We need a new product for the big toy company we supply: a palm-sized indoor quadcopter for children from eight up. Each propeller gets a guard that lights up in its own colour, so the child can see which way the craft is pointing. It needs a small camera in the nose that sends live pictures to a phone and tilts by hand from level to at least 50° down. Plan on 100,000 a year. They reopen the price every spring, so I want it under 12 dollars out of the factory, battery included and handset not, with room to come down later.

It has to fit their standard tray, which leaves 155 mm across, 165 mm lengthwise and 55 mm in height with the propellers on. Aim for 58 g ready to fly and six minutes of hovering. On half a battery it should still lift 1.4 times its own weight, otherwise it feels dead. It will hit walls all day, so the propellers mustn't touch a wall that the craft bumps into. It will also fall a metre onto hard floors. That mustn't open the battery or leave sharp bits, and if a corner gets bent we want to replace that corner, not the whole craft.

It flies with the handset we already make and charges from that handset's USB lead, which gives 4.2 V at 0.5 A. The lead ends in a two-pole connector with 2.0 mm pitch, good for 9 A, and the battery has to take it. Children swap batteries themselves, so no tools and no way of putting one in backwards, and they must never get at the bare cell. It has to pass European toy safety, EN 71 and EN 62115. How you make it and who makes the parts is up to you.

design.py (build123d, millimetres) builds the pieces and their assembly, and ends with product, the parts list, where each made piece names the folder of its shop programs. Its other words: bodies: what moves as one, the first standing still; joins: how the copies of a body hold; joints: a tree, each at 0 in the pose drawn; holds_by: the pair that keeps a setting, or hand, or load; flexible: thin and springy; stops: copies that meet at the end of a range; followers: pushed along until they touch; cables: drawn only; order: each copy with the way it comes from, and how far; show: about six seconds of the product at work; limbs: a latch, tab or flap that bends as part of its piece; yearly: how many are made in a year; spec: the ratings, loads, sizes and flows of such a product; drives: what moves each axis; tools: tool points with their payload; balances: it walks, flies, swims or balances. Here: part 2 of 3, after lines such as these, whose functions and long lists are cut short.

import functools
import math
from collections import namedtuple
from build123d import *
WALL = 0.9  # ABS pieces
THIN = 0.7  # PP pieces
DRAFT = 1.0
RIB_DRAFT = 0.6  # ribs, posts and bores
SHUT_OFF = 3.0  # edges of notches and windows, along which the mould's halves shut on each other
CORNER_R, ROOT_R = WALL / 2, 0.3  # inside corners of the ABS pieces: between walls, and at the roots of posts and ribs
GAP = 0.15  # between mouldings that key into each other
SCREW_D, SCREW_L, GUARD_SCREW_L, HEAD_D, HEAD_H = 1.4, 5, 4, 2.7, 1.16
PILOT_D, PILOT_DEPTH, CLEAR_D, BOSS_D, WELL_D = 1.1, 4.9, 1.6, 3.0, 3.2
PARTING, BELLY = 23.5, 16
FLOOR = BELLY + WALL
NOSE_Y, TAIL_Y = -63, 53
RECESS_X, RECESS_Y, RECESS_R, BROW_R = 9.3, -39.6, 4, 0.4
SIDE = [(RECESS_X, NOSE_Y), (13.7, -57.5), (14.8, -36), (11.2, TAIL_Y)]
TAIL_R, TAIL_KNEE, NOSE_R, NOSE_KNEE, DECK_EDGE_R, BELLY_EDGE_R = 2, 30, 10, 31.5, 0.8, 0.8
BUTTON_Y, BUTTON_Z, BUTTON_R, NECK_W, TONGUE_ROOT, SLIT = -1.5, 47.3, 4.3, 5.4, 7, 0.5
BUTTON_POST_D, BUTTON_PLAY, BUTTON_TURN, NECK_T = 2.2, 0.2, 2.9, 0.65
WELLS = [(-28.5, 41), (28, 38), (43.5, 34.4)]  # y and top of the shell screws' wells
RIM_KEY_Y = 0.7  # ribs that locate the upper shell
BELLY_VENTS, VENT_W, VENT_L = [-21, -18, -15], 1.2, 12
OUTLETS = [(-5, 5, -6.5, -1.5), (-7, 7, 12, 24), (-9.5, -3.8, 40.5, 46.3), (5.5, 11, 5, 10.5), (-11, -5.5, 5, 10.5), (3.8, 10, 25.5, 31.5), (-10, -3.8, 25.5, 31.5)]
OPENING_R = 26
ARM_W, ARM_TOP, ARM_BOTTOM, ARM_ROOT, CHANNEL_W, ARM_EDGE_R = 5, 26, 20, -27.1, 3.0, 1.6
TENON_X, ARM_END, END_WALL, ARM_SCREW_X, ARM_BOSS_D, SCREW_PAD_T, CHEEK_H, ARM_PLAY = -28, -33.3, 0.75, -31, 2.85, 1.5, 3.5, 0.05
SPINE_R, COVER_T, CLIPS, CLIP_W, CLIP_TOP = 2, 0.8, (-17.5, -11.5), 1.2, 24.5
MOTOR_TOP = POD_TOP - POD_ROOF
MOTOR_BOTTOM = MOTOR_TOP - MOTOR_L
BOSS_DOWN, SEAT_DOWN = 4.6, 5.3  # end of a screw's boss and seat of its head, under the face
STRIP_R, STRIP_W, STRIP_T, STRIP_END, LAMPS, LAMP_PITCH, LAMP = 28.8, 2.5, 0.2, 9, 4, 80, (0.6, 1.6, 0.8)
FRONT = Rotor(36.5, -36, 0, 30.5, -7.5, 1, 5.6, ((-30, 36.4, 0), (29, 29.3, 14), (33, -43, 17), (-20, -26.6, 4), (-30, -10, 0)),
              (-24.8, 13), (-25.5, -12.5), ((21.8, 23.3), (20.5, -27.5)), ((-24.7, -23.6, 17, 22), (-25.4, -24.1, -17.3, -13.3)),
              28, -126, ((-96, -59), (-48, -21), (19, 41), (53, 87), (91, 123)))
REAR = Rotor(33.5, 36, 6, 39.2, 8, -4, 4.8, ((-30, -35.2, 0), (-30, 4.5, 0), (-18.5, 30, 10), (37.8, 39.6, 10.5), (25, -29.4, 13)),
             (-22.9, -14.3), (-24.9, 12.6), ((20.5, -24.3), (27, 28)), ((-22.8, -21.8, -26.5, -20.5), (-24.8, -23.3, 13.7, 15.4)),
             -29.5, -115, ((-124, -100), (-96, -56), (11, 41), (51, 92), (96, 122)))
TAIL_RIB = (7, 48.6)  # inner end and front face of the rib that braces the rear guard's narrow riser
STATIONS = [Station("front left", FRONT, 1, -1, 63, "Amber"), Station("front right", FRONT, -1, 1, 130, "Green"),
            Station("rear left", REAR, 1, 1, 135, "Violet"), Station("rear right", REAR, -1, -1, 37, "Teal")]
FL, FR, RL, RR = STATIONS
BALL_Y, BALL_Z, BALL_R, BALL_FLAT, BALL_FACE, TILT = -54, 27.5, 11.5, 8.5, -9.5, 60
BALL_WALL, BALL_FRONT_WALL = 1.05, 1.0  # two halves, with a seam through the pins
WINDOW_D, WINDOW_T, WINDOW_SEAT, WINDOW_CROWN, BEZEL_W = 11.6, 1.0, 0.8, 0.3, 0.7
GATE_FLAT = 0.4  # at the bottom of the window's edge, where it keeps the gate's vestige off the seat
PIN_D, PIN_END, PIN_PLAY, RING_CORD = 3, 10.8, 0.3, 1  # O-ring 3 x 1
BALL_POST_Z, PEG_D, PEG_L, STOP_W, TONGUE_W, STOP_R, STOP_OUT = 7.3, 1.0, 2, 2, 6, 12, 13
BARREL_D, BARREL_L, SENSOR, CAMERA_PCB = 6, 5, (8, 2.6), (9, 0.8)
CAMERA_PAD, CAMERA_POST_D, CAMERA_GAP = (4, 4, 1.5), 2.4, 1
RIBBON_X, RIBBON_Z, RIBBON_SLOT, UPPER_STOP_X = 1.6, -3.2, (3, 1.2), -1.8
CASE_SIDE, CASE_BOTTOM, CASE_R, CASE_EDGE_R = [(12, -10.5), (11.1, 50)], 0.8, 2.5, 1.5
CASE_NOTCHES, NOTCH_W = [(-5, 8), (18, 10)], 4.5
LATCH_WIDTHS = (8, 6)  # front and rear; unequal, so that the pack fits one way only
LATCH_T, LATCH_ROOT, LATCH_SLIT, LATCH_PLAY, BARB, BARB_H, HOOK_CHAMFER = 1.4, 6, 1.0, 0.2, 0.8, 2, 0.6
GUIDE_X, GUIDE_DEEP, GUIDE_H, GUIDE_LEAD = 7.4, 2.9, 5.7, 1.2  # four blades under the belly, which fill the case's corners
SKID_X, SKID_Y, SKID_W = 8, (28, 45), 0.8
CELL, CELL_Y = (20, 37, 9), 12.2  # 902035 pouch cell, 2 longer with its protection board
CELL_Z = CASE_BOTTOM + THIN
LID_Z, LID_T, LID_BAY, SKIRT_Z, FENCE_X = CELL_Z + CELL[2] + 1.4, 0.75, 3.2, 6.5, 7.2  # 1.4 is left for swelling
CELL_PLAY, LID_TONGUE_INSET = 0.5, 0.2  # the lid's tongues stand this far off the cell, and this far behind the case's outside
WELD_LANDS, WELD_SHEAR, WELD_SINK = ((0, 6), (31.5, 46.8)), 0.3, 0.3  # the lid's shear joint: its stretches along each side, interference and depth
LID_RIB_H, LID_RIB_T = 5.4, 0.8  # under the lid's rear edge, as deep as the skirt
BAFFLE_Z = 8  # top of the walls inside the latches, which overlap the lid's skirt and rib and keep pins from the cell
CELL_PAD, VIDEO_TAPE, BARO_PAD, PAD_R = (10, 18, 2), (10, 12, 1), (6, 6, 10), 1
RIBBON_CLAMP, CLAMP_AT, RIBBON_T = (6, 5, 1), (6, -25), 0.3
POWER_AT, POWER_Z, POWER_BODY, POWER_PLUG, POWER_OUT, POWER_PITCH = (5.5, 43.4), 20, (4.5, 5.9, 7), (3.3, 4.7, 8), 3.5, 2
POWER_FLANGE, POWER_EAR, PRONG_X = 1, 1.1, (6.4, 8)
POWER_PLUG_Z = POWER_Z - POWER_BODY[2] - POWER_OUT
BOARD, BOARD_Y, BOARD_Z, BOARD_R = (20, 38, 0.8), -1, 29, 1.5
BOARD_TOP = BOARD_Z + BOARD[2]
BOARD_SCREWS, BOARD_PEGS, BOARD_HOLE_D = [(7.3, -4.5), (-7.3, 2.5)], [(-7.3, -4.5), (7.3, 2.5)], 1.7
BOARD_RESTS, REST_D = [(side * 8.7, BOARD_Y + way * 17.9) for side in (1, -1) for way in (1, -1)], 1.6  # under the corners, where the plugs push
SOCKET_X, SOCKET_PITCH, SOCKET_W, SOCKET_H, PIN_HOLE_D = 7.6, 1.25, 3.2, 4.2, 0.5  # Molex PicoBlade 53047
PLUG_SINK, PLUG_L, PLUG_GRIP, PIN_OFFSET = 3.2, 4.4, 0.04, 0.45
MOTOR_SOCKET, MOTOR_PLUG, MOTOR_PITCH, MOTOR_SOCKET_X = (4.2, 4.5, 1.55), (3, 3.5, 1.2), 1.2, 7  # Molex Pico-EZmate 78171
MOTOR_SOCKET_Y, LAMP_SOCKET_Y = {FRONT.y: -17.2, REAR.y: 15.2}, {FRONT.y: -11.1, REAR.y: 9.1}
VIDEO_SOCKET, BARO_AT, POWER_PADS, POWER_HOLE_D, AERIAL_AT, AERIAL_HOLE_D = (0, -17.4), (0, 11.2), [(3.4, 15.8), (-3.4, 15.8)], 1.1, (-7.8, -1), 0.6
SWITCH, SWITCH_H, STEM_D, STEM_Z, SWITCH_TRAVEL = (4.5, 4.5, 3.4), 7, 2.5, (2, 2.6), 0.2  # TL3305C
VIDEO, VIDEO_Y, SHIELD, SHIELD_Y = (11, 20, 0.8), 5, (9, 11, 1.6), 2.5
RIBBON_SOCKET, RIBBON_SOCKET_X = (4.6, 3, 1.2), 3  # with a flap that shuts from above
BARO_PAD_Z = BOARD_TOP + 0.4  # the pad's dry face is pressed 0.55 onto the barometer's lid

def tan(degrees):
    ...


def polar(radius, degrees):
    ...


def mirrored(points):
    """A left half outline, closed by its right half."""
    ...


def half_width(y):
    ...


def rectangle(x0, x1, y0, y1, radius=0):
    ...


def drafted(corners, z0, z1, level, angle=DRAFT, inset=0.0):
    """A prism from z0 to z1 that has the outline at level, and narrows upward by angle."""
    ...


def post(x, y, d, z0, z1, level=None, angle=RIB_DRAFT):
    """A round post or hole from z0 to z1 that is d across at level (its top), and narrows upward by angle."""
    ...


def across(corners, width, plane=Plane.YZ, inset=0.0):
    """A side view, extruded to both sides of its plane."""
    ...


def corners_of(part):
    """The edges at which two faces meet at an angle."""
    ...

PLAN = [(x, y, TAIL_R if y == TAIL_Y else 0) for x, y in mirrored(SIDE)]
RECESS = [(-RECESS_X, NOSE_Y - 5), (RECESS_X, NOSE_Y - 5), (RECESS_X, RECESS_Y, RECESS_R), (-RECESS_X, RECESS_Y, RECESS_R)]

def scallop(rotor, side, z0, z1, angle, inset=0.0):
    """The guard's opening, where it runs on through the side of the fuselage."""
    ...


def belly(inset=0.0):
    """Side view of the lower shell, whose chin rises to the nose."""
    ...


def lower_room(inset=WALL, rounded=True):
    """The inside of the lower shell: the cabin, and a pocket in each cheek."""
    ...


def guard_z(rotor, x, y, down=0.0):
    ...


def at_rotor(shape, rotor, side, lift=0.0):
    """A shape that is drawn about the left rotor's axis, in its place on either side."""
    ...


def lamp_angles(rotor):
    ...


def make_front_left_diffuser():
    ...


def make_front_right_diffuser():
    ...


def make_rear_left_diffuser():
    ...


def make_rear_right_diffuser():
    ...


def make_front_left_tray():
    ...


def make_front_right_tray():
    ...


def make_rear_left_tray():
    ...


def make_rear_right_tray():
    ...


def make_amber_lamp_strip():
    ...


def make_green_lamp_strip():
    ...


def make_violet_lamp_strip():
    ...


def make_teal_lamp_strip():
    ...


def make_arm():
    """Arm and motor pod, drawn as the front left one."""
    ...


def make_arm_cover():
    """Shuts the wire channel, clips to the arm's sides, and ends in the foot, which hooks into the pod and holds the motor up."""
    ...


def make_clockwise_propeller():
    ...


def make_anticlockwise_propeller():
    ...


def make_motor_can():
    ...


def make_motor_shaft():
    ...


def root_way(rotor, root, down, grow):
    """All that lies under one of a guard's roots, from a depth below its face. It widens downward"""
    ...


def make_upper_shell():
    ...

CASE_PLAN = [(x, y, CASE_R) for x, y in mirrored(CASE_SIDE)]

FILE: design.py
CASE_ENDS = [(y, way, width / 2) for (_, y), way, width in zip(CASE_SIDE, (-1, 1), LATCH_WIDTHS)]  # each end, the way out of it, and half its latch


def latch_slots():
    """Where the battery case's two latches pass the floor."""
    return [rectangle(-half - GAP, half + GAP, *sorted((y + way * 0.05, y - way * (LATCH_T + BARB + 0.3)))) for y, way, half in CASE_ENDS]


def pack_guides():
    """They take the pack's loads along and across, and centre it before its plug and latches arrive"""
    with BuildPart() as guides:
        add(drafted(CASE_PLAN, BELLY - GUIDE_H, BELLY + 0.2, BELLY, -DRAFT, THIN + GAP))
        chamfer(guides.edges().group_by(Axis.Z)[0], GUIDE_LEAD)
        for room in (rectangle(-GUIDE_X, GUIDE_X, NOSE_Y, TAIL_Y), rectangle(-20, 20, *(y - way * GUIDE_DEEP for y, way, _ in CASE_ENDS))):
            add(drafted(room, 0, FLOOR, BELLY), mode=Mode.SUBTRACT)
    return guides.part


def arm_socket(rotor):
    """The boss that enters an arm's channel, the webs on which the arm lies, and the cheeks beside its end"""
    top, under, foot = ARM_TOP - SCREW_PAD_T + rotor.lift, ARM_BOTTOM + rotor.lift - ARM_PLAY, FLOOR - 0.2
    face, end = ARM_W / 2 + GAP, ARM_SCREW_X + WALL / 2
    with BuildPart() as seat:
        add(post(ARM_SCREW_X, 0, ARM_BOSS_D - 0.05, foot, top))
        chamfer(seat.edges().sort_by(Axis.Z)[-1], 0.2)
        add(drafted(rectangle(-rotor.x - 0.2, ARM_SCREW_X, -WALL / 2, WALL / 2), foot, under, under, RIB_DRAFT))
        add(drafted(rectangle(end - WALL, end, -face - 0.4, face + 0.4), foot, under, under, RIB_DRAFT))
        for way in (1, -1) if rotor is REAR else (1,):  # in front, the wall behind the camera is the other cheek
            cheek = rectangle(ARM_END - 0.4, end + 0.1, *sorted((way * face, way * (face + WALL))))
            add(drafted(cheek, foot, under + CHEEK_H, under + CHEEK_H, RIB_DRAFT))
        add(post(ARM_SCREW_X, 0, PILOT_D, top - PILOT_DEPTH, top + 1, angle=0), mode=Mode.SUBTRACT)
    return seat.part


def arm_seat(side):
    """The notch in the lower shell's rim for a front arm."""
    seat, half = ARM_BOTTOM - COVER_T, ARM_W / 2 + ARM_PLAY
    return at_rotor(drafted(rectangle(ARM_ROOT - 2 * GAP, -OPENING_R + 2, -half, half), seat, PARTING + 1, seat, -SHUT_OFF), FRONT, side)


@functools.cache
def make_lower_shell():
    with BuildPart() as part:
        add(drafted(PLAN, BELLY, PARTING, PARTING, -DRAFT))
        fillet([e for e in part.edges().group_by(Axis.Z)[0] if e.center().Y > SIDE[1][1]], BELLY_EDGE_R)
        add(belly(), mode=Mode.INTERSECT)
        for side in (1, -1):
            add(scallop(FRONT, side, BELLY - 1, 46, DRAFT), mode=Mode.SUBTRACT)
        add(drafted(RECESS, BELLY - 1, 46, PARTING, DRAFT, 0.07), mode=Mode.SUBTRACT)
        for side in (1, -1):
            for rotor in (FRONT, REAR):
                with BuildPart():  # risers that carry the guard's roots
                    add(drafted(PLAN, PARTING, 40, PARTING, RIB_DRAFT))
                    add(at_rotor(root_way(rotor, rotor.wide, rotor.depth, 0) + root_way(rotor, rotor.narrow, rotor.depth, 0), rotor, side), mode=Mode.INTERSECT)
                    add(scallop(rotor, side, BELLY, 46, -DRAFT), mode=Mode.SUBTRACT)
        add(lower_room(), mode=Mode.SUBTRACT)
        for side in (1, -1):
            with BuildPart():  # saddle for the ball's pin
                x0, x1 = sorted((side * (RECESS_X - 0.07), side * (RECESS_X + WALL + 0.15)))
                add(drafted(rectangle(x0, x1, BALL_Y - PIN_D / 2, BALL_Y + PIN_D / 2), PARTING, BALL_Z - 1.2, PARTING, RIB_DRAFT))
                with Locations(Location((side * RECESS_X, BALL_Y, BALL_Z), (0, 90, 0))):
                    Cylinder((PIN_D + PIN_PLAY) / 2, 4, mode=Mode.SUBTRACT)
            add(arm_seat(side), mode=Mode.SUBTRACT)
            seat = ARM_BOTTOM - COVER_T  # cradle under the rear arm
            add(at_rotor(drafted(rectangle(-OPENING_R - WALL, -OPENING_R - 0.1, -ARM_W / 2 - GAP, ARM_W / 2 + GAP), FLOOR - 0.2, seat + REAR.lift, seat + REAR.lift, RIB_DRAFT), REAR, side))
            for rotor in (FRONT, REAR):
                add(at_rotor(arm_socket(rotor), rotor, side))
            x, y = TAIL_RIB
            z, edge = guard_z(REAR, x - REAR.x, y + WALL - REAR.y, REAR.depth), half_width(y) - WALL / 2
            add(drafted(rectangle(*sorted((side * x, side * edge)), y, y + WALL), FLOOR - 0.2, z, z, RIB_DRAFT))
            edge = half_width(RIM_KEY_Y) - WALL
            for out, top in ((edge + 0.3, PARTING), (edge - GAP, PARTING + 1.5)):
                add(drafted(rectangle(*sorted((side * (edge - 1.2), side * out)), RIM_KEY_Y - 0.35, RIM_KEY_Y + 0.35), FLOOR - 0.2, top, PARTING + 1.5, RIB_DRAFT))
        for y, top in WELLS:
            add(post(0, y, WELL_D + 2 * WALL, FLOOR - 0.2, top))
            add(post(0, y, WELL_D, BELLY - 1, top - WALL), mode=Mode.SUBTRACT)
            add(post(0, y, CLEAR_D, top - 2, top + 1, angle=0), mode=Mode.SUBTRACT)
        for x, y in BOARD_SCREWS:
            add(post(x, y, BOSS_D, FLOOR - 0.2, BOARD_Z))
            add(post(x, y, PILOT_D, BOARD_Z - PILOT_DEPTH, BOARD_Z + 1, angle=0), mode=Mode.SUBTRACT)
        for x, y in BOARD_PEGS:
            add(post(x, y, BOSS_D - 0.6, FLOOR - 0.2, BOARD_Z))
            add(post(x, y, BOARD_HOLE_D - 0.4, BOARD_Z - 0.2, BOARD_TOP + 0.6, angle=5))
        for x, y in BOARD_RESTS:
            add(post(x, y, REST_D, FLOOR - 0.2, BOARD_Z))
        floor = part.faces().filter_by(lambda f: abs(f.center().Z - FLOOR) < 0.01).sort_by(SortBy.AREA)[-1]
        fillet([wire.edge() for wire in floor.inner_wires() if len(wire.edges()) == 1], ROOT_R)
        low = polar(STOP_R, TILT - 90)  # tongue that ends the camera's tilt
        add(across([(RECESS_Y + 0.4, PARTING), (BALL_Y + BALL_R - 0.3, PARTING), (BALL_Y + low[0], BALL_Z + low[1]), (RECESS_Y + 0.4, BALL_Z + low[1])], TONGUE_W))
        (x, y), w, l = POWER_AT, POWER_BODY[0] / 2 + GAP, POWER_BODY[1] / 2 + GAP  # seat of the battery socket
        add(drafted(rectangle(x - w - WALL, x + w + WALL, y - l - WALL, y + l + WALL), FLOOR - 0.2, POWER_Z, POWER_Z, RIB_DRAFT))
        add(drafted(rectangle(x - w, x + w, y - l, y + l), BELLY - 1, POWER_Z + 1, BELLY, -RIB_DRAFT), mode=Mode.SUBTRACT)
        vents = [rectangle(-VENT_L / 2, VENT_L / 2, y - VENT_W / 2, y + VENT_W / 2, 0.5) for y in BELLY_VENTS]
        outlets = [rectangle(*window, 1) for window in OUTLETS]
        for hole in (*latch_slots(), *vents, *outlets):
            add(drafted(hole, BELLY - 1, POWER_Z + 1, FLOOR, 0), mode=Mode.SUBTRACT)
        add(pack_guides())
    return part.part


def half_case(y):
    (x0, y0), (x1, y1) = CASE_SIDE
    return x0 + (x1 - x0) * (y - y0) / (y1 - y0)


def case_tub(inset=0.0, top=BELLY):
    with BuildPart() as tub:
        add(drafted(CASE_PLAN, CASE_BOTTOM + inset, top, BELLY, -DRAFT, inset))
        fillet(tub.edges().group_by(Axis.Z)[0], CASE_EDGE_R - inset)
    return tub.part


def case_notch(y, bottom, inset=0.0):
    low, high = (NOTCH_W / 2 + (z - bottom - NOTCH_W / 2) * tan(SHUT_OFF) for z in (bottom, BELLY + 4))
    return across([(y - low, bottom, low - 0.1), (y + low, bottom, low - 0.1), (y + high, BELLY + 4), (y - high, BELLY + 4)], 30, inset=inset)


def case_openings():
    """Notches in the case's sides, and the slits that free its latches."""
    cuts = [case_notch(y, bottom) for y, bottom in CASE_NOTCHES]
    for y, _, half in CASE_ENDS:
        for side in (1, -1):
            x0, lean = half + (BELLY - LATCH_ROOT) * tan(SHUT_OFF), (BELLY + 4 - LATCH_ROOT) * tan(SHUT_OFF)
            x1 = x0 + LATCH_SLIT
            slit = [(side * x0, LATCH_ROOT, 0.4), (side * x1, LATCH_ROOT, 0.4), (side * (x1 + lean), BELLY + 4), (side * (x0 - lean), BELLY + 4)]
            cuts.append(across(slit, 6, Plane.XZ.offset(-y)))
    return cuts


@functools.cache
def make_battery_case():
    with BuildPart() as part:
        add(case_tub())
        add(case_tub(THIN, BELLY), mode=Mode.SUBTRACT)
        catch, top, foot = FLOOR + LATCH_PLAY, FLOOR + LATCH_PLAY + BARB_H, CELL_Z - 0.2
        back = 0.05 - LATCH_T
        hook = [(-0.9, foot), (-0.5, CELL_Z + 1), (-0.3, BELLY - 0.01), (0, BELLY - 0.01), (0, catch), (BARB, catch), (BARB, catch + 0.4), (-0.3, top),
                (back + 0.3, top), (back, top - HOOK_CHAMFER), (back - (top - foot) * tan(DRAFT), foot)]
        for y, way, half in CASE_ENDS:  # latches
            with BuildPart():
                add(across([(y + way * out, z) for out, z in hook], 2 * (half + LATCH_SLIT) - 0.2))
                add(across(mirrored([(half + 1, 0), (half + 1, top - HOOK_CHAMFER - 1), (half - HOOK_CHAMFER - 1, top + 1)]), 10, Plane.XZ.offset(-y)), mode=Mode.INTERSECT)
        for cut in case_openings():
            add(cut, mode=Mode.SUBTRACT)
        with BuildPart():  # fences behind the cell, on which the lid stops in the weld
            y = CELL_Y + CELL[1] / 2 + 0.4
            for side in (1, -1):
                add(drafted(rectangle(*sorted((side * FENCE_X, side * 14)), y, y + THIN), foot - 0.2, LID_Z, LID_Z, RIB_DRAFT))
            add(case_tub(THIN / 2), mode=Mode.INTERSECT)
        with BuildPart():  # lands of the shear joint, into which the horn drives the lid's edge
            add([drafted(rectangle(-20, 20, *ends), 0, LID_Z + WELD_SINK, LID_Z, RIB_DRAFT) for ends in WELD_LANDS])
            add(case_tub(THIN / 2), mode=Mode.INTERSECT)
            add(drafted(CASE_PLAN, 0, BELLY, BELLY, -DRAFT, THIN + WELD_SHEAR), mode=Mode.SUBTRACT)
        with BuildPart():  # walls inside the latches, low enough to leave them room to bend
            for y, way, _ in CASE_ENDS:
                face = y - way * LID_BAY
                add(drafted(rectangle(-20, 20, *sorted((face, face + way * THIN))), foot - 0.2, BAFFLE_Z, BAFFLE_Z, RIB_DRAFT))
            add(case_tub(THIN / 2), mode=Mode.INTERSECT)
        for side in (1, -1):  # cradle under the ears of the plug
            (x, y), inner = POWER_AT, POWER_PLUG[0] / 2 + GAP
            wall = rectangle(*sorted((x + side * inner, x + side * (inner + THIN))), y - POWER_PLUG[0] / 2, y + POWER_PLUG[0] / 2)
            add(drafted(wall, foot, LID_Z - POWER_FLANGE, LID_Z - POWER_FLANGE, RIB_DRAFT))
        for side in (1, -1):  # skids, on which the tail stands
            add(drafted(rectangle(side * SKID_X - SKID_W / 2, side * SKID_X + SKID_W / 2, *SKID_Y, 0.3), 0, CASE_BOTTOM + 0.2, 0, -5))
    return part.part


@functools.cache
def make_battery_lid():
    """Shuts the cell in and traps the plug. Its skirt closes the front notches; skirt and rear rib close the way past the latches; its tongues close the rear notches and locate it"""
    front, rear = (y - way * LID_BAY for y, way, _ in CASE_ENDS)
    (front_notch, _), rear_notch = CASE_NOTCHES
    cover = NOTCH_W / 2 + 1
    with BuildPart() as part:
        add(drafted(rectangle(-20, 20, front, rear), LID_Z, LID_Z + LID_T, LID_Z, 0))
        with BuildPart():
            add(drafted(rectangle(-20, 20, front + 0.1, front_notch + cover), SKIRT_Z, LID_Z, LID_Z, -RIB_DRAFT))
            inside = [(half_case(front) - 2 * THIN - 0.2, front + 0.15 + THIN), (half_case(rear) - 2 * THIN - 0.15, rear)]
            add(drafted(mirrored(inside), SKIRT_Z - 1, LID_Z, SKIRT_Z, RIB_DRAFT), mode=Mode.SUBTRACT)
        add(case_tub(THIN), mode=Mode.INTERSECT)
        with BuildPart():
            room = CELL[0] / 2 + CELL_PLAY
            add(case_notch(*rear_notch, GAP))
            add(case_tub(LID_TONGUE_INSET, LID_Z + LID_T), mode=Mode.INTERSECT)
            add(drafted(rectangle(-room, room, front, rear), 0, BELLY, LID_Z, RIB_DRAFT), mode=Mode.SUBTRACT)
        with BuildPart():  # rib that carries the plug's pull to both welds
            add(drafted(rectangle(-20, 20, rear - 0.1 - LID_RIB_T, rear - 0.1), LID_Z - LID_RIB_H, LID_Z, LID_Z, -RIB_DRAFT))
            add(case_tub(THIN + WELD_SHEAR + GAP), mode=Mode.INTERSECT)
        (x, y), w, l = POWER_AT, POWER_PLUG[0] / 2 + 0.1, POWER_PLUG[1] / 2 + 0.1
        add(drafted(rectangle(x - w, x + w, y - l, y + l), LID_Z - 1, BELLY, LID_Z, 0), mode=Mode.SUBTRACT)
        add(drafted(rectangle(x - w - 0.5, x, y - 0.85, y + 0.85), LID_Z - 1, BELLY, LID_Z, 0), mode=Mode.SUBTRACT)  # for the plug's key
    return part.part


# ---------------------------------------------------------------- camera


def along_y(x, z, d, y0, y1, angle=0.0):
    """A round post or hole along y that is d across at y0, and grows toward y1 by angle."""
    base = Plane((x, y0, z), z_dir=(0, y1 - y0, 0))
    length = abs(y1 - y0)
    return Solid.make_cone(d / 2, d / 2 + length * tan(angle), length, base) if angle else Solid.make_cylinder(d / 2, length, base)


def ball_half(way, inset=0.0):
    """The front (-1) or rear (1) half of the ball, between its flats."""
    flat, end = BALL_FLAT - inset, BALL_R + 1 if way > 0 else -BALL_FACE - (WINDOW_SEAT + inset if inset else 0)
    far = flat - end * tan(RIB_DRAFT)
    with BuildPart() as half:
        Sphere(BALL_R - inset, rotation=(0, 90, 0))
        add(across([(-flat, 0), (flat, 0), (far, way * end), (-far, way * end)], 30, Plane.XY), mode=Mode.INTERSECT)
    return half.part


def pin_notches():
    """Room in the front half's rim for the rear half's pins"""
    return Solid.make_cylinder((PIN_D + 0.1) / 2, 2 * BALL_R, Plane.YZ.offset(-BALL_R))


CAMERA_FRONT = BALL_FACE + WINDOW_SEAT + 0.3
CAMERA_SHOULDER = CAMERA_FRONT + BARREL_L
CAMERA_BACK = CAMERA_SHOULDER + SENSOR[1] + CAMERA_PCB[1]


@functools.cache
def make_ball_front():
    with BuildPart() as part:
        add(ball_half(-1))
        with BuildPart(mode=Mode.SUBTRACT) as room:
            add(ball_half(-1, BALL_FRONT_WALL))
            add(along_y(0, 0, BARREL_D + 0.3 + 2 * BALL_FRONT_WALL, CAMERA_SHOULDER, BALL_FACE, RIB_DRAFT), mode=Mode.SUBTRACT)
            for z in (BALL_POST_Z, -BALL_POST_Z):
                add(along_y(0, z, BOSS_D, 0, BALL_FACE, RIB_DRAFT), mode=Mode.SUBTRACT)
            fillet([e for e in corners_of(room.part) if (e @ 0.5).Y < CAMERA_SHOULDER - 0.1], CORNER_R)
        add(along_y(0, 0, WINDOW_D + 2 * GAP, BALL_FACE + WINDOW_SEAT, BALL_FACE - 1), mode=Mode.SUBTRACT)
        add(along_y(0, 0, BARREL_D + 0.1, BALL_FACE, 0, RIB_DRAFT), mode=Mode.SUBTRACT)
        add(along_y(0, -BALL_POST_Z, PILOT_D, 0, -PILOT_DEPTH), mode=Mode.SUBTRACT)
        add(along_y(0, BALL_POST_Z, PEG_D + GAP, 0, -PILOT_DEPTH), mode=Mode.SUBTRACT)
        add(pin_notches(), mode=Mode.SUBTRACT)
        add(across([(0, -BALL_R + 0.4), (0, -STOP_OUT), (-1.2, -STOP_OUT + 0.2), (-2.6, -BALL_R + 0.7)], STOP_W))  # lower stop
    return part.part

@functools.cache
def make_ball_rear():
    with BuildPart() as part:
        add(ball_half(1))
        with BuildPart(mode=Mode.SUBTRACT) as room:
            add(ball_half(1, BALL_WALL))
            fillet([e for e in corners_of(room.part) if (e @ 0.5).Y > 0.1], CORNER_R)
            add(along_y(0, -BALL_POST_Z, WELL_D + 2 * BALL_WALL, 0, BALL_R, RIB_DRAFT), mode=Mode.SUBTRACT)
            add(along_y(0, BALL_POST_Z, BOSS_D - 0.6, 0, BALL_R, RIB_DRAFT), mode=Mode.SUBTRACT)
            add(along_y(0, 0, CAMERA_POST_D, CAMERA_BACK + CAMERA_GAP, BALL_R, RIB_DRAFT), mode=Mode.SUBTRACT)
        add(along_y(0, BALL_POST_Z, PEG_D, 0, -PEG_L + 0.15))
        add(along_y(0, BALL_POST_Z, PEG_D - 0.3, -PEG_L, -PEG_L + 0.15, 45))
        add(along_y(0, -BALL_POST_Z, WELL_D, WALL, BALL_R, RIB_DRAFT), mode=Mode.SUBTRACT)
        add(along_y(0, -BALL_POST_Z, CLEAR_D, 0, BALL_R), mode=Mode.SUBTRACT)
        with BuildSketch(Plane.XZ.offset(-BALL_R)):  # slot for the ribbon
            with Locations((RIBBON_X, RIBBON_Z)):
                SlotOverall(*RIBBON_SLOT)
        extrude(amount=4, mode=Mode.SUBTRACT)
        for side in (1, -1):  # pins
            with BuildPart() as pin:
                with Locations(Location((side * (BALL_FLAT - BALL_WALL + PIN_END) / 2, 0, 0), (0, 90, 0))):
                    Cylinder(PIN_D / 2, PIN_END - BALL_FLAT + BALL_WALL)
                chamfer(pin.edges().filter_by(GeomType.CIRCLE).sort_by(Axis.X)[-1 if side > 0 else 0], 0.3)
        z = PARTING - BALL_Z  # upper stop
        add(across([(BALL_R - 1.2, z), (STOP_OUT - 0.4, z), (STOP_OUT - 0.4, z + 1.2), (BALL_R - 1, z + 1.5)], STOP_W).moved(Location((UPPER_STOP_X, 0, 0))))
    return part.part


def make_lens_window():
    """Smoked window with a raised bezel, drawn along z. Both faces have the same crown, so that it leaves the focus alone."""
    r = WINDOW_D / 2
    clear, rim = r - BEZEL_W - 0.15, WINDOW_T + 0.25
    with BuildPart() as part:
        with BuildSketch(Plane.XZ) as profile:
            with BuildLine():
                Polyline((clear, 0), (r, 0), (r, rim), (r - BEZEL_W, rim), (clear, WINDOW_T))
                for z in (0, WINDOW_T):
                    TangentArc((0, z + WINDOW_CROWN), (clear, z), tangent=(1, 0))
                Line((0, WINDOW_CROWN), (0, WINDOW_T + WINDOW_CROWN))
            make_face()
            fillet(profile.vertices().sort_by_distance((r, rim))[0], 0.3)
        revolve(axis=Axis.Z)
        split(bisect_by=Plane.XZ.offset(r - GATE_FLAT), keep=Keep.BOTTOM)
    return part.part


def make_camera_module():
    with BuildPart() as part:
        add(along_y(0, 0, BARREL_D, CAMERA_FRONT, CAMERA_SHOULDER))
        with BuildSketch(Plane.XZ.offset(-CAMERA_SHOULDER)):
            Rectangle(SENSOR[0], SENSOR[0])
        extrude(amount=-SENSOR[1])
        with BuildSketch(Plane.XZ.offset(-CAMERA_BACK)):
            RectangleRounded(CAMERA_PCB[0], 2 * BALL_POST_Z, 1.5)
            with Locations((0, BALL_POST_Z), (0, -BALL_POST_Z)):
                Circle(BOSS_D / 2 + 0.05, mode=Mode.SUBTRACT)
        extrude(amount=CAMERA_PCB[1])
        add(along_y(0, 0, 2, CAMERA_FRONT + 0.5, CAMERA_FRONT, 55), mode=Mode.SUBTRACT)
    return part.part


def make_friction_ring():
    with BuildPart() as part:
        Torus((PIN_D + RING_CORD) / 2, RING_CORD / 2)
    return part.part


# ---------------------------------------------------------------- electrics and small parts

ON_FLOOR = (Align.CENTER, Align.CENTER, Align.MIN)
SOCKETS = [(s.side * SOCKET_X, LAMP_SOCKET_Y[s.rotor.y]) for s in STATIONS]
MOTOR_SOCKETS = [(s.side * MOTOR_SOCKET_X, MOTOR_SOCKET_Y[s.rotor.y]) for s in STATIONS]


def poles(count):
    return [(k - (count - 1) / 2) * SOCKET_PITCH for k in range(count)]


def make_flight_board():
    with BuildPart() as part:
        with BuildSketch():
            with Locations((0, BOARD_Y)):
                RectangleRounded(*BOARD[:2], BOARD_R)
            pins = [(x - math.copysign(PIN_OFFSET, x), y + k) for x, y in SOCKETS for k in poles(2)]
            pins += [(VIDEO_SOCKET[0] + k, VIDEO_SOCKET[1] + PIN_OFFSET) for k in poles(4)]
            for places, d in ((BOARD_SCREWS + BOARD_PEGS, BOARD_HOLE_D), (pins, PIN_HOLE_D), (POWER_PADS, POWER_HOLE_D), ([AERIAL_AT], AERIAL_HOLE_D)):
                with Locations(places):
                    Circle(d / 2, mode=Mode.SUBTRACT)
        extrude(amount=BOARD[2])
    return part.part


def socket(count):
    """Upright header of 1.25 pitch, with a keyway in one wall. Its contacts and lock are left out"""
    length = (count - 1) * SOCKET_PITCH + 3
    with BuildPart() as part:
        Box(length, SOCKET_W, SOCKET_H, align=ON_FLOOR)
        with Locations((0, 0, SOCKET_H - PLUG_SINK)):
            Box(length - 1, SOCKET_W - 1, PLUG_SINK, align=ON_FLOOR, mode=Mode.SUBTRACT)
        with Locations((0, SOCKET_W / 2, SOCKET_H - PLUG_SINK)):
            Box(1.1, 1.2, PLUG_SINK, align=ON_FLOOR, mode=Mode.SUBTRACT)
        with Locations([(x, PIN_OFFSET, -BOARD[2] - 0.8) for x in poles(count)]):
            Cylinder(PIN_HOLE_D / 2 - 0.05, BOARD[2] + 0.8, align=ON_FLOOR)
    return part.part


def plug(count):
    with BuildPart() as part:
        Box((count - 1) * SOCKET_PITCH + 2 + PLUG_GRIP, SOCKET_W - 1 + PLUG_GRIP, PLUG_L, align=ON_FLOOR)
        with Locations((0, SOCKET_W / 2 - 0.5, 0)):
            Box(1, 0.8, PLUG_L, align=ON_FLOOR)
    return part.part


def make_socket():
    return socket(2)


def make_plug():
    return plug(2)


def make_video_socket():
    return socket(4)


def make_video_plug():
    return plug(4)


def make_motor_socket():
    """Takes its plug from above, with the leads toward +y. Its contacts and lock are left out"""
    with BuildPart() as part:
        Box(*MOTOR_SOCKET, align=ON_FLOOR)
        with Locations((0, 0, MOTOR_SOCKET[2] - MOTOR_PLUG[2])):
            Box(*MOTOR_PLUG, align=ON_FLOOR, mode=Mode.SUBTRACT)
        with Locations((0, MOTOR_SOCKET[1] / 2, MOTOR_SOCKET[2] - MOTOR_PLUG[2])):
            Box(MOTOR_PITCH + 0.8, 2, MOTOR_PLUG[2], align=ON_FLOOR, mode=Mode.SUBTRACT)
    return part.part


def make_motor_plug():
    with BuildPart() as part:
        Box(MOTOR_PLUG[0] + PLUG_GRIP, MOTOR_PLUG[1] + PLUG_GRIP, MOTOR_PLUG[2], align=ON_FLOOR)
        with Locations((0, MOTOR_SOCKET[1] / 2 - 0.5, 0)):
            Box(MOTOR_PITCH + 0.7, 1, MOTOR_PLUG[2], align=ON_FLOOR)
    return part.part


def make_battery_socket():
    """Stands in the floor with its mouth down, and z = 0 under its flange. A plain outline without contacts"""
    w, l, h = POWER_BODY
    with BuildPart() as part:
        Box(w, l, h, align=(Align.CENTER, Align.CENTER, Align.MAX))
        Box(w, l + 2 * WALL, POWER_FLANGE, align=ON_FLOOR)
        with Locations((0, 0, -h)):
            Box(POWER_PLUG[0] - PLUG_GRIP, POWER_PLUG[1] - PLUG_GRIP, POWER_PLUG[2] - POWER_OUT, align=ON_FLOOR, mode=Mode.SUBTRACT)
        chamfer(part.faces().sort_by(Axis.Z)[0].inner_wires()[0].edges(), 0.3)
        with Locations((-w / 2, 0, -h)):
            Box(1.4, 1.6, POWER_PLUG[2] - POWER_OUT, align=ON_FLOOR, mode=Mode.SUBTRACT)
    return part.part


def make_battery_plug():
    """Its ears lie between the case's cradle and the lid."""
    w, l, h = POWER_PLUG
    with BuildPart() as part:
        Box(w, l, h, align=ON_FLOOR)
        chamfer(part.edges().group_by(Axis.Z)[-1], 0.3)
        with Locations((0, 0, LID_Z - POWER_FLANGE - POWER_PLUG_Z)):
            Box(w + 2 * POWER_EAR, l, POWER_FLANGE, align=ON_FLOOR)
        with Locations((-w / 2, 0, POWER_OUT)):
            Box(0.9, 1.5, h - POWER_OUT - 0.3, align=ON_FLOOR)
    return part.part


def make_cell():
    with BuildPart() as part:
        Box(*CELL, align=ON_FLOOR)
        fillet(part.edges().filter_by(Axis.Y), 1.5)
    return part.part


def make_video_board():
    with BuildPart() as part:
        Box(*VIDEO, align=ON_FLOOR)
        with Locations((0, SHIELD_Y, VIDEO[2])):
            Box(*SHIELD, align=ON_FLOOR)
        with Locations((RIBBON_SOCKET_X, (RIBBON_SOCKET[1] - VIDEO[1]) / 2, VIDEO[2])):
            Box(*RIBBON_SOCKET, align=ON_FLOOR)
        with Locations((RIBBON_SOCKET_X, -VIDEO[1] / 2, VIDEO[2] + RIBBON_SOCKET[2] / 2)):
            Box(RIBBON_SLOT[0], RIBBON_SOCKET[1], RIBBON_T + 0.1, mode=Mode.SUBTRACT)
    return part.part


def make_switch_body():
    """The case, without its dome and its four solder legs"""
    with BuildPart() as part:
        Box(*SWITCH, align=ON_FLOOR)
        add(post(0, 0, STEM_D + 0.1, STEM_Z[0], SWITCH[2], angle=0), mode=Mode.SUBTRACT)
        add(post(0, 0, STEM_D + 1, STEM_Z[0] - SWITCH_TRAVEL, STEM_Z[1], angle=0), mode=Mode.SUBTRACT)
    return part.part


def make_switch_stem():
    with BuildPart() as part:
        add(post(0, 0, STEM_D, STEM_Z[0], SWITCH_H, angle=0))
        add(post(0, 0, STEM_D + 0.9, *STEM_Z, angle=0))
    return part.part


def pad(size):
    with BuildPart() as part:
        with BuildSketch():
            RectangleRounded(*size[:2], PAD_R)
        extrude(amount=size[2])
    return part.part


def make_cell_pad():
    """Soft polyurethane foam, squeezed by 30% between cell and lid."""
    return pad(CELL_PAD)


def make_video_tape():
    return pad(VIDEO_TAPE)


def make_ribbon_clamp():
    """Adhesive foam that holds the camera's ribbon to the floor."""
    return pad(RIBBON_CLAMP)


def make_camera_pad():
    """Presses the camera against its lens tube."""
    return pad(CAMERA_PAD)


def make_barometer_pad():
    """Open-cell foam that sticks to the upper shell only. Its dry face lies on the barometer, and keeps off draught and light."""
    return pad(BARO_PAD)


def tapping_screw(length):
    """Pan head with a cross recess; the shank points to -z."""
    with BuildPart() as part:
        with BuildSketch(Plane.XZ):
            Polygon((0, -length), (0.15, -length), (SCREW_D / 2, -length + 1.12), (SCREW_D / 2, 0), (HEAD_D / 2, 0), (HEAD_D / 2, 0.67), (0.95, HEAD_H), (0, HEAD_H), align=None)
        revolve(axis=Axis.Z)
        with BuildSketch(Plane.XY.offset(HEAD_H)):
            Rectangle(1.5, 0.35)
            Rectangle(0.35, 1.5)
        extrude(amount=-0.6, mode=Mode.SUBTRACT)
    return part.part


def make_screw():
    return tapping_screw(SCREW_L)


def make_guard_screw():
    return tapping_screw(GUARD_SCREW_L)


# ---------------------------------------------------------------- assembly

PLUG_Z = BOARD_TOP + SOCKET_H - PLUG_SINK
MOTOR_PLUG_Z = BOARD_TOP + MOTOR_SOCKET[2] - MOTOR_PLUG[2]
VIDEO_Z = FLOOR + VIDEO_TAPE[2]


def guard_place(s):
    return Location((s.side * s.rotor.x, s.rotor.y, 0))


def arm_place(s):
    return Location((s.side * s.rotor.x, s.rotor.y, s.rotor.lift), (0, 0, 90 - 90 * s.side))


def blade_place(s):
    return Location((s.side * s.rotor.x, s.rotor.y, s.rotor.lift), (0, 0, s.blades))


def socket_place(x, y, z):
    return Location((x, y, z), (0, 0, math.copysign(90, x)))


def motor_socket_place(x, y, z):
    return Location((x, y, z), (0, 0, 0 if y > 0 else 180))


if __name__ == "__main__":
    arm, cover, can, shaft, screw = make_arm(), make_arm_cover(), make_motor_can(), make_motor_shaft(), make_screw()
    clockwise, anticlockwise, ring, header, connector = make_clockwise_propeller(), make_anticlockwise_propeller(), make_friction_ring(), make_socket(), make_plug()
    guard_screw, motor_socket, motor_plug = make_guard_screw(), make_motor_socket(), make_motor_plug()
    ball, upward = Location((0, BALL_Y, BALL_Z)), Rotation(180, 0, 0)
    assembly = Compound(children=[
        Location((0, 0, 0)) * make_lower_shell(),  # Lower shell-1
        Location((0, 0, 0)) * make_upper_shell(),  # Upper shell-1
        Location((0, 0, 0)) * make_battery_case(),  # Battery case-1
        Location((0, 0, WELD_SINK)) * make_battery_lid(),  # Battery lid-1
        *[arm_place(s) * arm for s in STATIONS],  # Arm
        *[arm_place(s) * cover for s in STATIONS],  # Arm cover
        *[arm_place(s) * can for s in STATIONS],  # Motor can
        *[arm_place(s) * shaft for s in STATIONS],  # Motor shaft
        *[blade_place(s) * clockwise for s in (FL, RR)],  # Clockwise propeller
        *[blade_place(s) * anticlockwise for s in (FR, RL)],  # Anticlockwise propeller
        guard_place(FL) * make_front_left_diffuser(),  # Front left diffuser-1
        guard_place(FR) * make_front_right_diffuser(),  # Front right diffuser-1
        guard_place(RL) * make_rear_left_diffuser(),  # Rear left diffuser-1
        guard_place(RR) * make_rear_right_diffuser(),  # Rear right diffuser-1
        guard_place(FL) * make_front_left_tray(),  # Front left tray-1
        guard_place(FR) * make_front_right_tray(),  # Front right tray-1
        guard_place(RL) * make_rear_left_tray(),  # Rear left tray-1
        guard_place(RR) * make_rear_right_tray(),  # Rear right tray-1
        guard_place(FL) * make_amber_lamp_strip(),  # Amber lamp strip-1
        guard_place(FR) * make_green_lamp_strip(),  # Green lamp strip-1
        guard_place(RL) * make_violet_lamp_strip(),  # Violet lamp strip-1
        guard_place(RR) * make_teal_lamp_strip(),  # Teal lamp strip-1
        ball * make_ball_front(),  # Ball front-1
        ball * make_ball_rear(),  # Ball rear-1
        ball * Location((0, BALL_FACE + WINDOW_SEAT, 0), (90, 0, 0)) * make_lens_window(),  # Lens window-1
        ball * make_camera_module(),  # Camera module-1
        ball * Location((0, CAMERA_BACK, 0), (-90, 0, 0)) * make_camera_pad(),  # Camera pad-1
        *[ball * Location((side * (BALL_FLAT + RECESS_X) / 2, 0, 0), (0, 90, 0)) * ring for side in (1, -1)],  # Friction ring
        Location((0, 0, BOARD_Z)) * make_flight_board(),  # Flight board-1
        Location((*BARO_AT, BARO_PAD_Z)) * make_barometer_pad(),  # Barometer pad-1
        Location((0, BUTTON_Y, BOARD_TOP)) * make_switch_body(),  # Switch body-1
        Location((0, BUTTON_Y, BOARD_TOP)) * make_switch_stem(),  # Switch stem-1
        *[socket_place(x, y, BOARD_TOP) * header for x, y in SOCKETS],  # Socket
        *[socket_place(x, y, PLUG_Z) * connector for x, y in SOCKETS],  # Plug
        *[motor_socket_place(x, y, BOARD_TOP) * motor_socket for x, y in MOTOR_SOCKETS],  # Motor socket
        *[motor_socket_place(x, y, MOTOR_PLUG_Z) * motor_plug for x, y in MOTOR_SOCKETS],  # Motor plug
        Location((*VIDEO_SOCKET, BOARD_TOP)) * make_video_socket(),  # Video socket-1
        Location((*VIDEO_SOCKET, PLUG_Z)) * make_video_plug(),  # Video plug-1
        Location((0, VIDEO_Y, FLOOR)) * make_video_tape(),  # Video tape-1
        Location((*CLAMP_AT, FLOOR)) * make_ribbon_clamp(),  # Ribbon clamp-1
        Location((0, VIDEO_Y, VIDEO_Z)) * make_video_board(),  # Video board-1
        Location((*POWER_AT, POWER_Z)) * make_battery_socket(),  # Battery socket-1
        Location((*POWER_AT, POWER_PLUG_Z)) * make_battery_plug(),  # Battery plug-1
        Location((0, CELL_Y, CELL_Z)) * make_cell(),  # Cell-1
        Location((0, CELL_Y, CELL_Z + CELL[2])) * make_cell_pad(),  # Cell pad-1
        *[guard_place(s) * Location((s.side * x, y, guard_z(s.rotor, x, y, SEAT_DOWN))) * upward * guard_screw for s in STATIONS for x, y in s.rotor.screws],  # Guard screw
        *[arm_place(s) * Location((ARM_SCREW_X, 0, ARM_TOP)) * screw for s in STATIONS],  # Screw
        *[Location((x, y, BOARD_TOP)) * screw for x, y in BOARD_SCREWS],  # Screw
        *[Location((0, y, top - WALL)) * upward * screw for y, top in WELLS],  # Screw
        ball * Location((0, WALL, -BALL_POST_Z), (-90, 0, 0)) * screw,  # Screw-10
    ])


def moulded(name, material, finish):
    return {name: {"folder": name.lower().replace(" ", "_"), "material": material, "finish": finish}}


def die_cut(name, finish):
    return moulded(name, "foam", finish)


def lead(d, colour, *points):
    return {"d": d, "finish": f"{colour} plastic", "through": [[p[2] if len(p) > 2 else "frame", [round(v, 2) for v in p[0]], list(p[1])] for p in points]}


UP, DOWN, FORE, AFT = (0, 0, 1), (0, 0, -1), (0, -1, 0), (0, 1, 0)
PLUG_TOP = PLUG_Z + PLUG_L


def motor_leads(s):
    """From the motor's end cap, up the pod, along the arm, out under it before the boss, and over the board's end into the plug."""
    r, way = s.rotor, -math.copysign(1, s.rotor.y)
    at = lambda x, y, z: (s.side * (r.x + x), r.y + way * y, r.lift + z)
    inward, along, run, z = (-s.side, 0, 0), (0, way, 0), ARM_BOTTOM + 2.8, MOTOR_PLUG_Z + MOTOR_PLUG[2] / 2
    y = MOTOR_SOCKET_Y[r.y] - way * MOTOR_SOCKET[1] / 2
    for k, colour in zip((s.side * way, -s.side * way), ("red", "blue") if s.hand < 0 else ("white", "black")):  # plus on pin 1
        x, drop = s.side * (MOTOR_SOCKET_X - k * MOTOR_PITCH / 2), ARM_ROOT - 1.2 - 0.35 * k
        yield lead(0.6, colour, (at(-1.2, 0.45 * k, MOTOR_BOTTOM), DOWN), (at(-3.1, 0.45 * k, MOTOR_BOTTOM - 2), inward), (at(-5, 0.45 * k, MOTOR_BOTTOM), UP),
                   (at(-5.1, 0.45 * k, run - 5), UP), (at(-9.5, 0.3 * k, run + 0.4 * k), inward), (at(ARM_ROOT + 1.3, 0, run + 0.35 * k), inward),
                   (at(drop, 0, ARM_BOTTOM + 0.3), DOWN), (at(drop, 2.2, ARM_BOTTOM - 1.8), along), ((x, y - way * 1.5, z), along), ((x, y, z), along))


def lamp_leads(s):
    """From the end of the strip, through the guard's wide root, into the plug."""
    r, way = s.rotor, math.copysign(1, s.rotor.lead)
    at = lambda x, y, down: (s.side * (r.x + x), r.y + y, guard_z(r, x, y, down))
    end = lamp_angles(r)[-1 if way > 0 else 0] + way * STRIP_END
    inward, x, depth = (-s.side, 0, 0), s.side * SOCKET_X, r.depth - THIN - 1.2
    for k, colour in ((s.side, "red"), (-s.side, "black")):
        along, y = r.lead + 0.4 * k, LAMP_SOCKET_Y[r.y] + k * SOCKET_PITCH / 2
        mouth = at(r.wide[0] + 0.7, along, depth)
        rise = s.side * (r.x + r.wide[0] - 1.0)
        bend = mouth[2] + 1.7
        top = max(bend, PLUG_TOP + 0.2)
        yield lead(0.4, colour, (at(*polar(STRIP_R + STRIP_T, end), depth + 0.5 * k), (-s.side * 0.7, way * 0.7, 0)),
                   (at(r.wide[0] + 4, along, depth - 0.3), inward), (mouth, inward), *(((rise, mouth[1], z), UP) for z in sorted({bend, top})),
                   (((rise + x) / 2, (mouth[1] + y) / 2, top + 1.9), (x - rise, y - mouth[1], 0)), ((x, y, PLUG_TOP), DOWN))


def battery_leads():
    """From the cell to its plug, inside the pack; and the board's own pigtail, from the socket over the rear arm to the pads."""
    (x, y), low, high = POWER_AT, POWER_PLUG_Z - 3.8, ARM_TOP + REAR.lift + 2.6
    for (pad_x, pad_y), colour in zip(POWER_PADS, ("red", "black")):
        k = math.copysign(1, pad_x)
        pole, lane = y - k * POWER_PITCH / 2, x - 0.6 + 0.65 * k
        yield lead(1.2, colour, ((x + 0.7 * k, CELL_Y + CELL[1] / 2, low), AFT), ((x, pole - 4.5, low + 0.9 * (k - 1)), AFT), ((x, pole, POWER_PLUG_Z), UP))
        yield lead(1.2, colour, ((x, pole, POWER_Z + POWER_FLANGE), UP), ((lane, pole, high - 4.2), UP), ((lane, pole - 4.2, high), FORE), ((lane, WELLS[1][0] - 1, high), FORE),
                   (((lane + 3 * pad_x) / 4, pad_y + 4, high + 0.4), (pad_x - lane, -10, 0)), ((pad_x, pad_y, BOARD_TOP), DOWN))


def video_leads():
    """Supply and serial line of the video board, and the camera's ribbon with its slack. The ribbon is flat and 2.5 wide"""
    deck, edge = VIDEO_Z + VIDEO[2], BOARD_Y - BOARD[1] / 2 - 2.4
    for x, colour in zip(poles(4), ("yellow", "white", "black", "red")):
        yield lead(0.5, colour, ((x - 2, VIDEO_Y - VIDEO[1] / 2 + 1.2, deck), (0, -0.8, 0.6)), ((x - 1, edge + 4, deck + 4), FORE), ((x, edge, deck + 8), UP), ((x, edge, PLUG_TOP), UP),
                   ((x, (edge + VIDEO_SOCKET[1]) / 2, PLUG_TOP + 2.5), AFT), ((x, VIDEO_SOCKET[1], PLUG_TOP), DOWN))
    z, mouth = BALL_Z + RIBBON_Z, (RIBBON_SOCKET_X, VIDEO_Y - VIDEO[1] / 2, deck + RIBBON_SOCKET[2] / 2)
    x, y, floor = CLAMP_AT[0] - 1, CLAMP_AT[1], FLOOR + RIBBON_T / 2
    yield lead(RIBBON_T, "amber", ((RIBBON_X, BALL_Y + CAMERA_BACK, z), AFT, "camera"), ((RIBBON_X, BALL_Y + BALL_R - 0.6, z), AFT, "camera"), ((RIBBON_X, RECESS_Y + 1.5, z), AFT),
               ((RIBBON_X, RECESS_Y + 3.5, z + 7), UP), ((RIBBON_X + 1, RECESS_Y + 6.5, z + 10), AFT), ((x - 0.8, RECESS_Y + 9.2, z + 6), DOWN), ((x - 0.3, RECESS_Y + 9.4, floor + 2.5), DOWN),
               ((x, y - RIBBON_CLAMP[1] / 2 - 0.2, floor), AFT), ((x, y + RIBBON_CLAMP[1] / 2 + 0.5, floor), AFT), ((x - 1.5, CASE_SIDE[0][1], deck + 1.8), AFT),
               (mouth, AFT), ((mouth[0], mouth[1] + RIBBON_SOCKET[1] / 2, mouth[2]), AFT))


def rotor_steps(n, s):
    """Builds one corner aside: the guard, then the arm with its motor and cover."""
    title = s.name.capitalize()
    return [{"group": f"{s.name} guard", "steps": [
                {"put": [f"{title} tray-1"]},
                {"put": [f"{s.lamps} lamp strip-1"], "from": [round(v, 3) for v in (-s.side * tan(s.rotor.rise), -tan(s.rotor.rake), 1)], "travel": 20},
                {"put": [f"{title} diffuser-1"], "from": UP, "travel": 30},
                {"put": [f"Guard screw-{2 * n - 1}", f"Guard screw-{2 * n}"], "from": DOWN, "travel": 12}]},
            {"group": f"{s.name} corner", "steps": [
                {"put": [f"Arm-{n}"]},
                {"put": [f"Motor can-{n}", f"Motor shaft-{n}"], "from": DOWN, "travel": 35},
                {"put": [f"@{s.name} guard"], "from": DOWN, "travel": 45},
                {"put": [f"Arm cover-{n}"], "from": DOWN, "travel": 45}]},
            {"put": [f"@{s.name} corner"], "from": UP, "travel": 50},
            {"put": [f"Screw-{n}"], "from": UP, "travel": 20}]


def copies(name, first, last):
    return [f"{name}-{k}" for k in range(first, last + 1)]


NUMBERED = list(enumerate(STATIONS, 1))
PROPELLERS = ["Clockwise propeller-1", "Anticlockwise propeller-1", "Anticlockwise propeller-2", "Clockwise propeller-2"]
GLOW = {"Amber": "#f3c07c", "Green": "#bcd9a8", "Violet": "#d6b2d8", "Teal": "#a9d0ca"}  # all four are milky PP, given here in the colour of their lamps
WHITE, GREY, DARK, RED = "#dcdedb plastic", "#a09c96 plastic", "#5c5a59 plastic", "#c4504f plastic"
MOTOR = "coreless motor 7 x 20, 3.7 V 8 W, 60000 rpm, 1 mm shaft"
MOTOR_KT, MOTOR_LIMIT = 0.00058, 2.5  # N m an ampere, and the amperes that a driver allows the 0.49 ohm winding
MOTORS_LIMIT = 8.6  # the amperes that the four may draw together
TACT = "tactile switch TL3305C 4.5 x 4.5 x 7, 12 V 50 mA"


def spun(turns):
    return {f"{s.name} rotor": s.hand * 360 * turns for s in STATIONS}


product = {
    "name": "Toy quadcopter with lit guards",
    "yearly": 100000,
    "pieces": {
        **moulded("Lower shell", "ABS", WHITE), **moulded("Upper shell", "ABS", WHITE), **moulded("Battery case", "PP", WHITE), **moulded("Battery lid", "PP", WHITE),
        **moulded("Arm", "PP", GREY), **moulded("Arm cover", "PP", GREY),
        **moulded("Clockwise propeller", "PP", DARK), **moulded("Anticlockwise propeller", "PP", DARK),
        **{k: v for s in STATIONS for k, v in moulded(f"{s.name.capitalize()} diffuser", "PP", f"{GLOW[s.lamps]} plastic").items()},
        **{k: v for s in STATIONS for k, v in moulded(f"{s.name.capitalize()} tray", "PP", "#c9c7c0 plastic").items()},
        **moulded("Ball front", "ABS", RED), **moulded("Ball rear", "ABS", RED), **moulded("Lens window", "acrylic", "#3c4240 plastic"),
        **moulded("Flight board", "FR4", "green"),
        **die_cut("Barometer pad", "black foam"), **die_cut("Cell pad", "black foam"), **die_cut("Video tape", "white foam"), **die_cut("Ribbon clamp", "black foam"),
        **die_cut("Camera pad", "black foam"),
        "Motor can": {"bought": MOTOR, "finish": "nickel", "material": "steel", "grams": 3.1},
        "Motor shaft": {"bought": MOTOR, "finish": "steel", "material": "steel", "grams": 0.15},
        **{f"{s.lamps} lamp strip": {"bought": f"flexible LED strip 2.5 mm, 4 {s.lamps.lower()} LEDs with resistors, 3.7 V 0.15 W", "finish": "white plastic", "material": "polyimide", "grams": 0.15, "flexible": True} for s in STATIONS},
        "Camera module": {"bought": "CMOS camera module 640 x 480 with lens and ribbon, 3.3 V 0.1 W", "finish": "black plastic", "grams": 0.6},
        "Video board": {"bought": "Wi-Fi video module 2.4 GHz with printed aerial and ribbon socket, 3.7 V 0.6 W", "finish": "blue plastic", "grams": 1.0},
        "Cell": {"bought": "lithium polymer pouch cell 902035, 3.7 V 450 mAh 25C, 37 long with its protection board, which reads its own thermistor", "finish": "aluminium", "grams": 11.5},
        "Switch body": {"bought": TACT, "finish": "black plastic", "grams": 0.1},
        "Switch stem": {"bought": TACT, "finish": "black plastic", "grams": 0.03},
        "Socket": {"bought": "Molex PicoBlade header 53047-0210, 2 poles", "finish": "ivory plastic", "grams": 0.05},
        "Plug": {"bought": "Molex PicoBlade plug 51021-0200, 2 poles", "finish": "ivory plastic", "grams": 0.04},
        "Motor socket": {"bought": "Molex Pico-EZmate header 78171-0002, 2 poles, 3 A", "finish": "black plastic", "grams": 0.04},
        "Motor plug": {"bought": "Molex Pico-EZmate plug 78172-0002, 2 poles, 3 A", "finish": "black plastic", "grams": 0.03},
        "Video socket": {"bought": "Molex PicoBlade header 53047-0410, 4 poles", "finish": "ivory plastic", "grams": 0.08},
        "Video plug": {"bought": "Molex PicoBlade plug 51021-0400, 4 poles", "finish": "ivory plastic", "grams": 0.07},
        "Battery socket": {"bought": "battery socket with flange, BT2.0 type, 2 poles, 9 A", "finish": "white plastic", "grams": 0.2},
        "Battery plug": {"bought": "battery plug with ears, BT2.0 type, 2 poles, 9 A", "finish": "white plastic", "grams": 0.15},
        "Friction ring": {"bought": "ORING 3x1"},
        "Screw": {"bought": "TAPPING 1.4x5"},
        "Guard screw": {"bought": "TAPPING 1.4x4"},
    },
    "bodies": {
        "frame": ["Lower shell-1"],
        **{f"{s.name} rotor": [f"Motor shaft-{n}", PROPELLERS[n - 1]] for n, s in NUMBERED},
        "camera": ["Ball front-1", "Ball rear-1", "Lens window-1", "Camera module-1", "Camera pad-1", "Friction ring-1", "Friction ring-2", "Screw-10"],
        "switch stem": ["Switch stem-1"],
    },
    "joins": [
        *([f"Motor can-{n}", f"Arm-{n}", "press"] for n, s in NUMBERED),
        *([f"Arm cover-{n}", f"Arm-{n}", "snap"] for n, s in NUMBERED),
        *([f"{s.name.capitalize()} tray-1", f"Arm-{n}", "snap"] for n, s in NUMBERED),
        *([PROPELLERS[n - 1], f"Motor shaft-{n}", "press"] for n, s in NUMBERED),
        *([f"{name}-{n}", "Flight board-1", "solder"] for name in ("Socket", "Motor socket") for n, s in NUMBERED),
        ["Video socket-1", "Flight board-1", "solder"], ["Switch body-1", "Flight board-1", "solder"],
        # The plugs hold by their contacts and friction locks, and come out by hand
        *([f"Plug-{n}", f"Socket-{n}", "press"] for n, s in NUMBERED), *([f"Motor plug-{n}", f"Motor socket-{n}", "press"] for n, s in NUMBERED),
        ["Video plug-1", "Video socket-1", "press"], ["Battery plug-1", "Battery socket-1", "press"],
        # The foam pieces stick by their own adhesive backing
        ["Barometer pad-1", "Upper shell-1", "glue"], ["Cell pad-1", "Cell-1", "glue"], ["Camera pad-1", "Camera module-1", "glue"],
        ["Ribbon clamp-1", "Lower shell-1", "glue"], ["Video tape-1", "Lower shell-1", "glue"], ["Video board-1", "Video tape-1", "glue"],
        ["Lens window-1", "Ball front-1", "glue"], ["Battery case-1", "Lower shell-1", "snap"],
        # Ultrasonic shear joint, in a nest that backs the case's sides. The lid is drawn as it lies on the lands; the horn sinks it onto the fences and the plug's ears.
        ["Battery lid-1", "Battery case-1", "weld"],
    ],
    "joints": [
        *({"name": f"{s.name} rotor", "type": "hinge", "on": "frame", "moves": f"{s.name} rotor", "at": [s.side * s.rotor.x, s.rotor.y, MOTOR_TOP + s.rotor.lift], "axis": UP} for s in STATIONS),
        {"name": "camera tilt", "type": "hinge", "on": "frame", "moves": "camera", "at": [0, BALL_Y, BALL_Z], "axis": [1, 0, 0], "range": [0, TILT], "holds_by": ["Friction ring-1", "Upper shell-1"]},
        # The switch's own dome brings its stem back
        {"name": "switch", "type": "slide", "on": "frame", "moves": "switch stem", "at": [0, BUTTON_Y, BOARD_TOP + SWITCH[2]], "axis": DOWN, "range": [0, SWITCH_TRAVEL], "holds_by": "hand"},
    ],
    # The tongue bends along its whole neck, not about one line
    "limbs": [{"name": "button", "of": "Upper shell-1", "box": [[-BUTTON_R - 0.2, BUTTON_Y - BUTTON_R - 0.2, BOARD_TOP + SWITCH_H - 0.5], [BUTTON_R + 0.2, TONGUE_ROOT - 0.6, BUTTON_Z + 1]],
               "at": [0, TONGUE_ROOT - 0.6, BUTTON_Z - WALL - 0.1], "axis": [1, 0, 0], "range": [0, BUTTON_TURN]}],
    "followers": [{"joint": "switch", "between": ["Switch stem-1", "button"], "toward": -1}],
    "stops": [{"joint": "camera tilt", "at": 0, "between": ["Ball rear-1", "Lower shell-1"]}, {"joint": "camera tilt", "at": TILT, "between": ["Ball front-1", "Lower shell-1"]}],
    # Direct drive, 0.58 mN m an ampere: 0.75 mN m at 24,000 rpm in the hover, and 1.2 mN m at 30,000 rpm on full throttle. Peak and speed are those at a driver's current limit.
    "drives": [{"joint": f"{s.name} rotor", "by": [f"Motor can-{n}", f"Motor shaft-{n}"], "rated": 0.0012, "peak": round(MOTOR_KT * MOTOR_LIMIT, 5), "speed": 32000 * 6, "brake": False} for n, s in NUMBERED],
    "tools": [{"on": "Camera module-1", "at": [0, BALL_Y + CAMERA_FRONT, BALL_Z], "payload_kg": 0}],
    "balances": True,
    # VBAT: cell, 3.7 V, 4.2 A in the hover and 9.0 A on full throttle, by its 9 A plug and 22 AWG leads to the pads J1 and the 10 A fuse F1
    #   motors: low-side switches Q1 to Q4 (5 A) with 2 A free-wheel diodes, 3 A sockets J2 to J5, all with VBAT on pin 1, 28 AWG leads in the arms
    #   the controller reads each motor's shunt, R12 to R15, through the amplifiers U6 and U7 (0.75 V an ampere) in every pulse, holds it to 2.5 A and the four together to 8.6 A,
    #   and stops all four when one stays at 2.5 A for 0.2 s (a blocked propeller)
    #   the pack is charged off the craft, through its plug, by the USB charging lead (4.2 V, 0.5 A) that comes with the handset
    # VSW: VBAT behind the latch Q6, 0.4 A; the power button SW1 sets it, and a long press drops it, which cuts the motors' gates
    #   lamps: switch Q5, sockets J6 to J9, which no motor plug fits, 40 mA each, leads through the guards' roots
    #   video board: socket J10 with the serial line, 0.16 A; it feeds the camera by the ribbon
    # 3V0: regulator U5 from VSW, 40 mA, for controller U1, gyro U2, receiver U3 with its wire aerial, barometer U4, and amplifiers U6 and U7
    # The leads are given by their paths only, and their 1.5 g are not in the pieces' mass
    "cables": [*(c for s in STATIONS for c in (*motor_leads(s), *lamp_leads(s))), *battery_leads(), *video_leads(),
               lead(0.6, "grey", ((*AERIAL_AT, BOARD_TOP), UP), ((AERIAL_AT[0] + 0.6, AERIAL_AT[1], BOARD_TOP + 8), UP), ((-6, AERIAL_AT[1] - 5, BOARD_TOP + 13), FORE), ((-5.5, AERIAL_AT[1] - 20, BOARD_TOP + 13.5), FORE))],
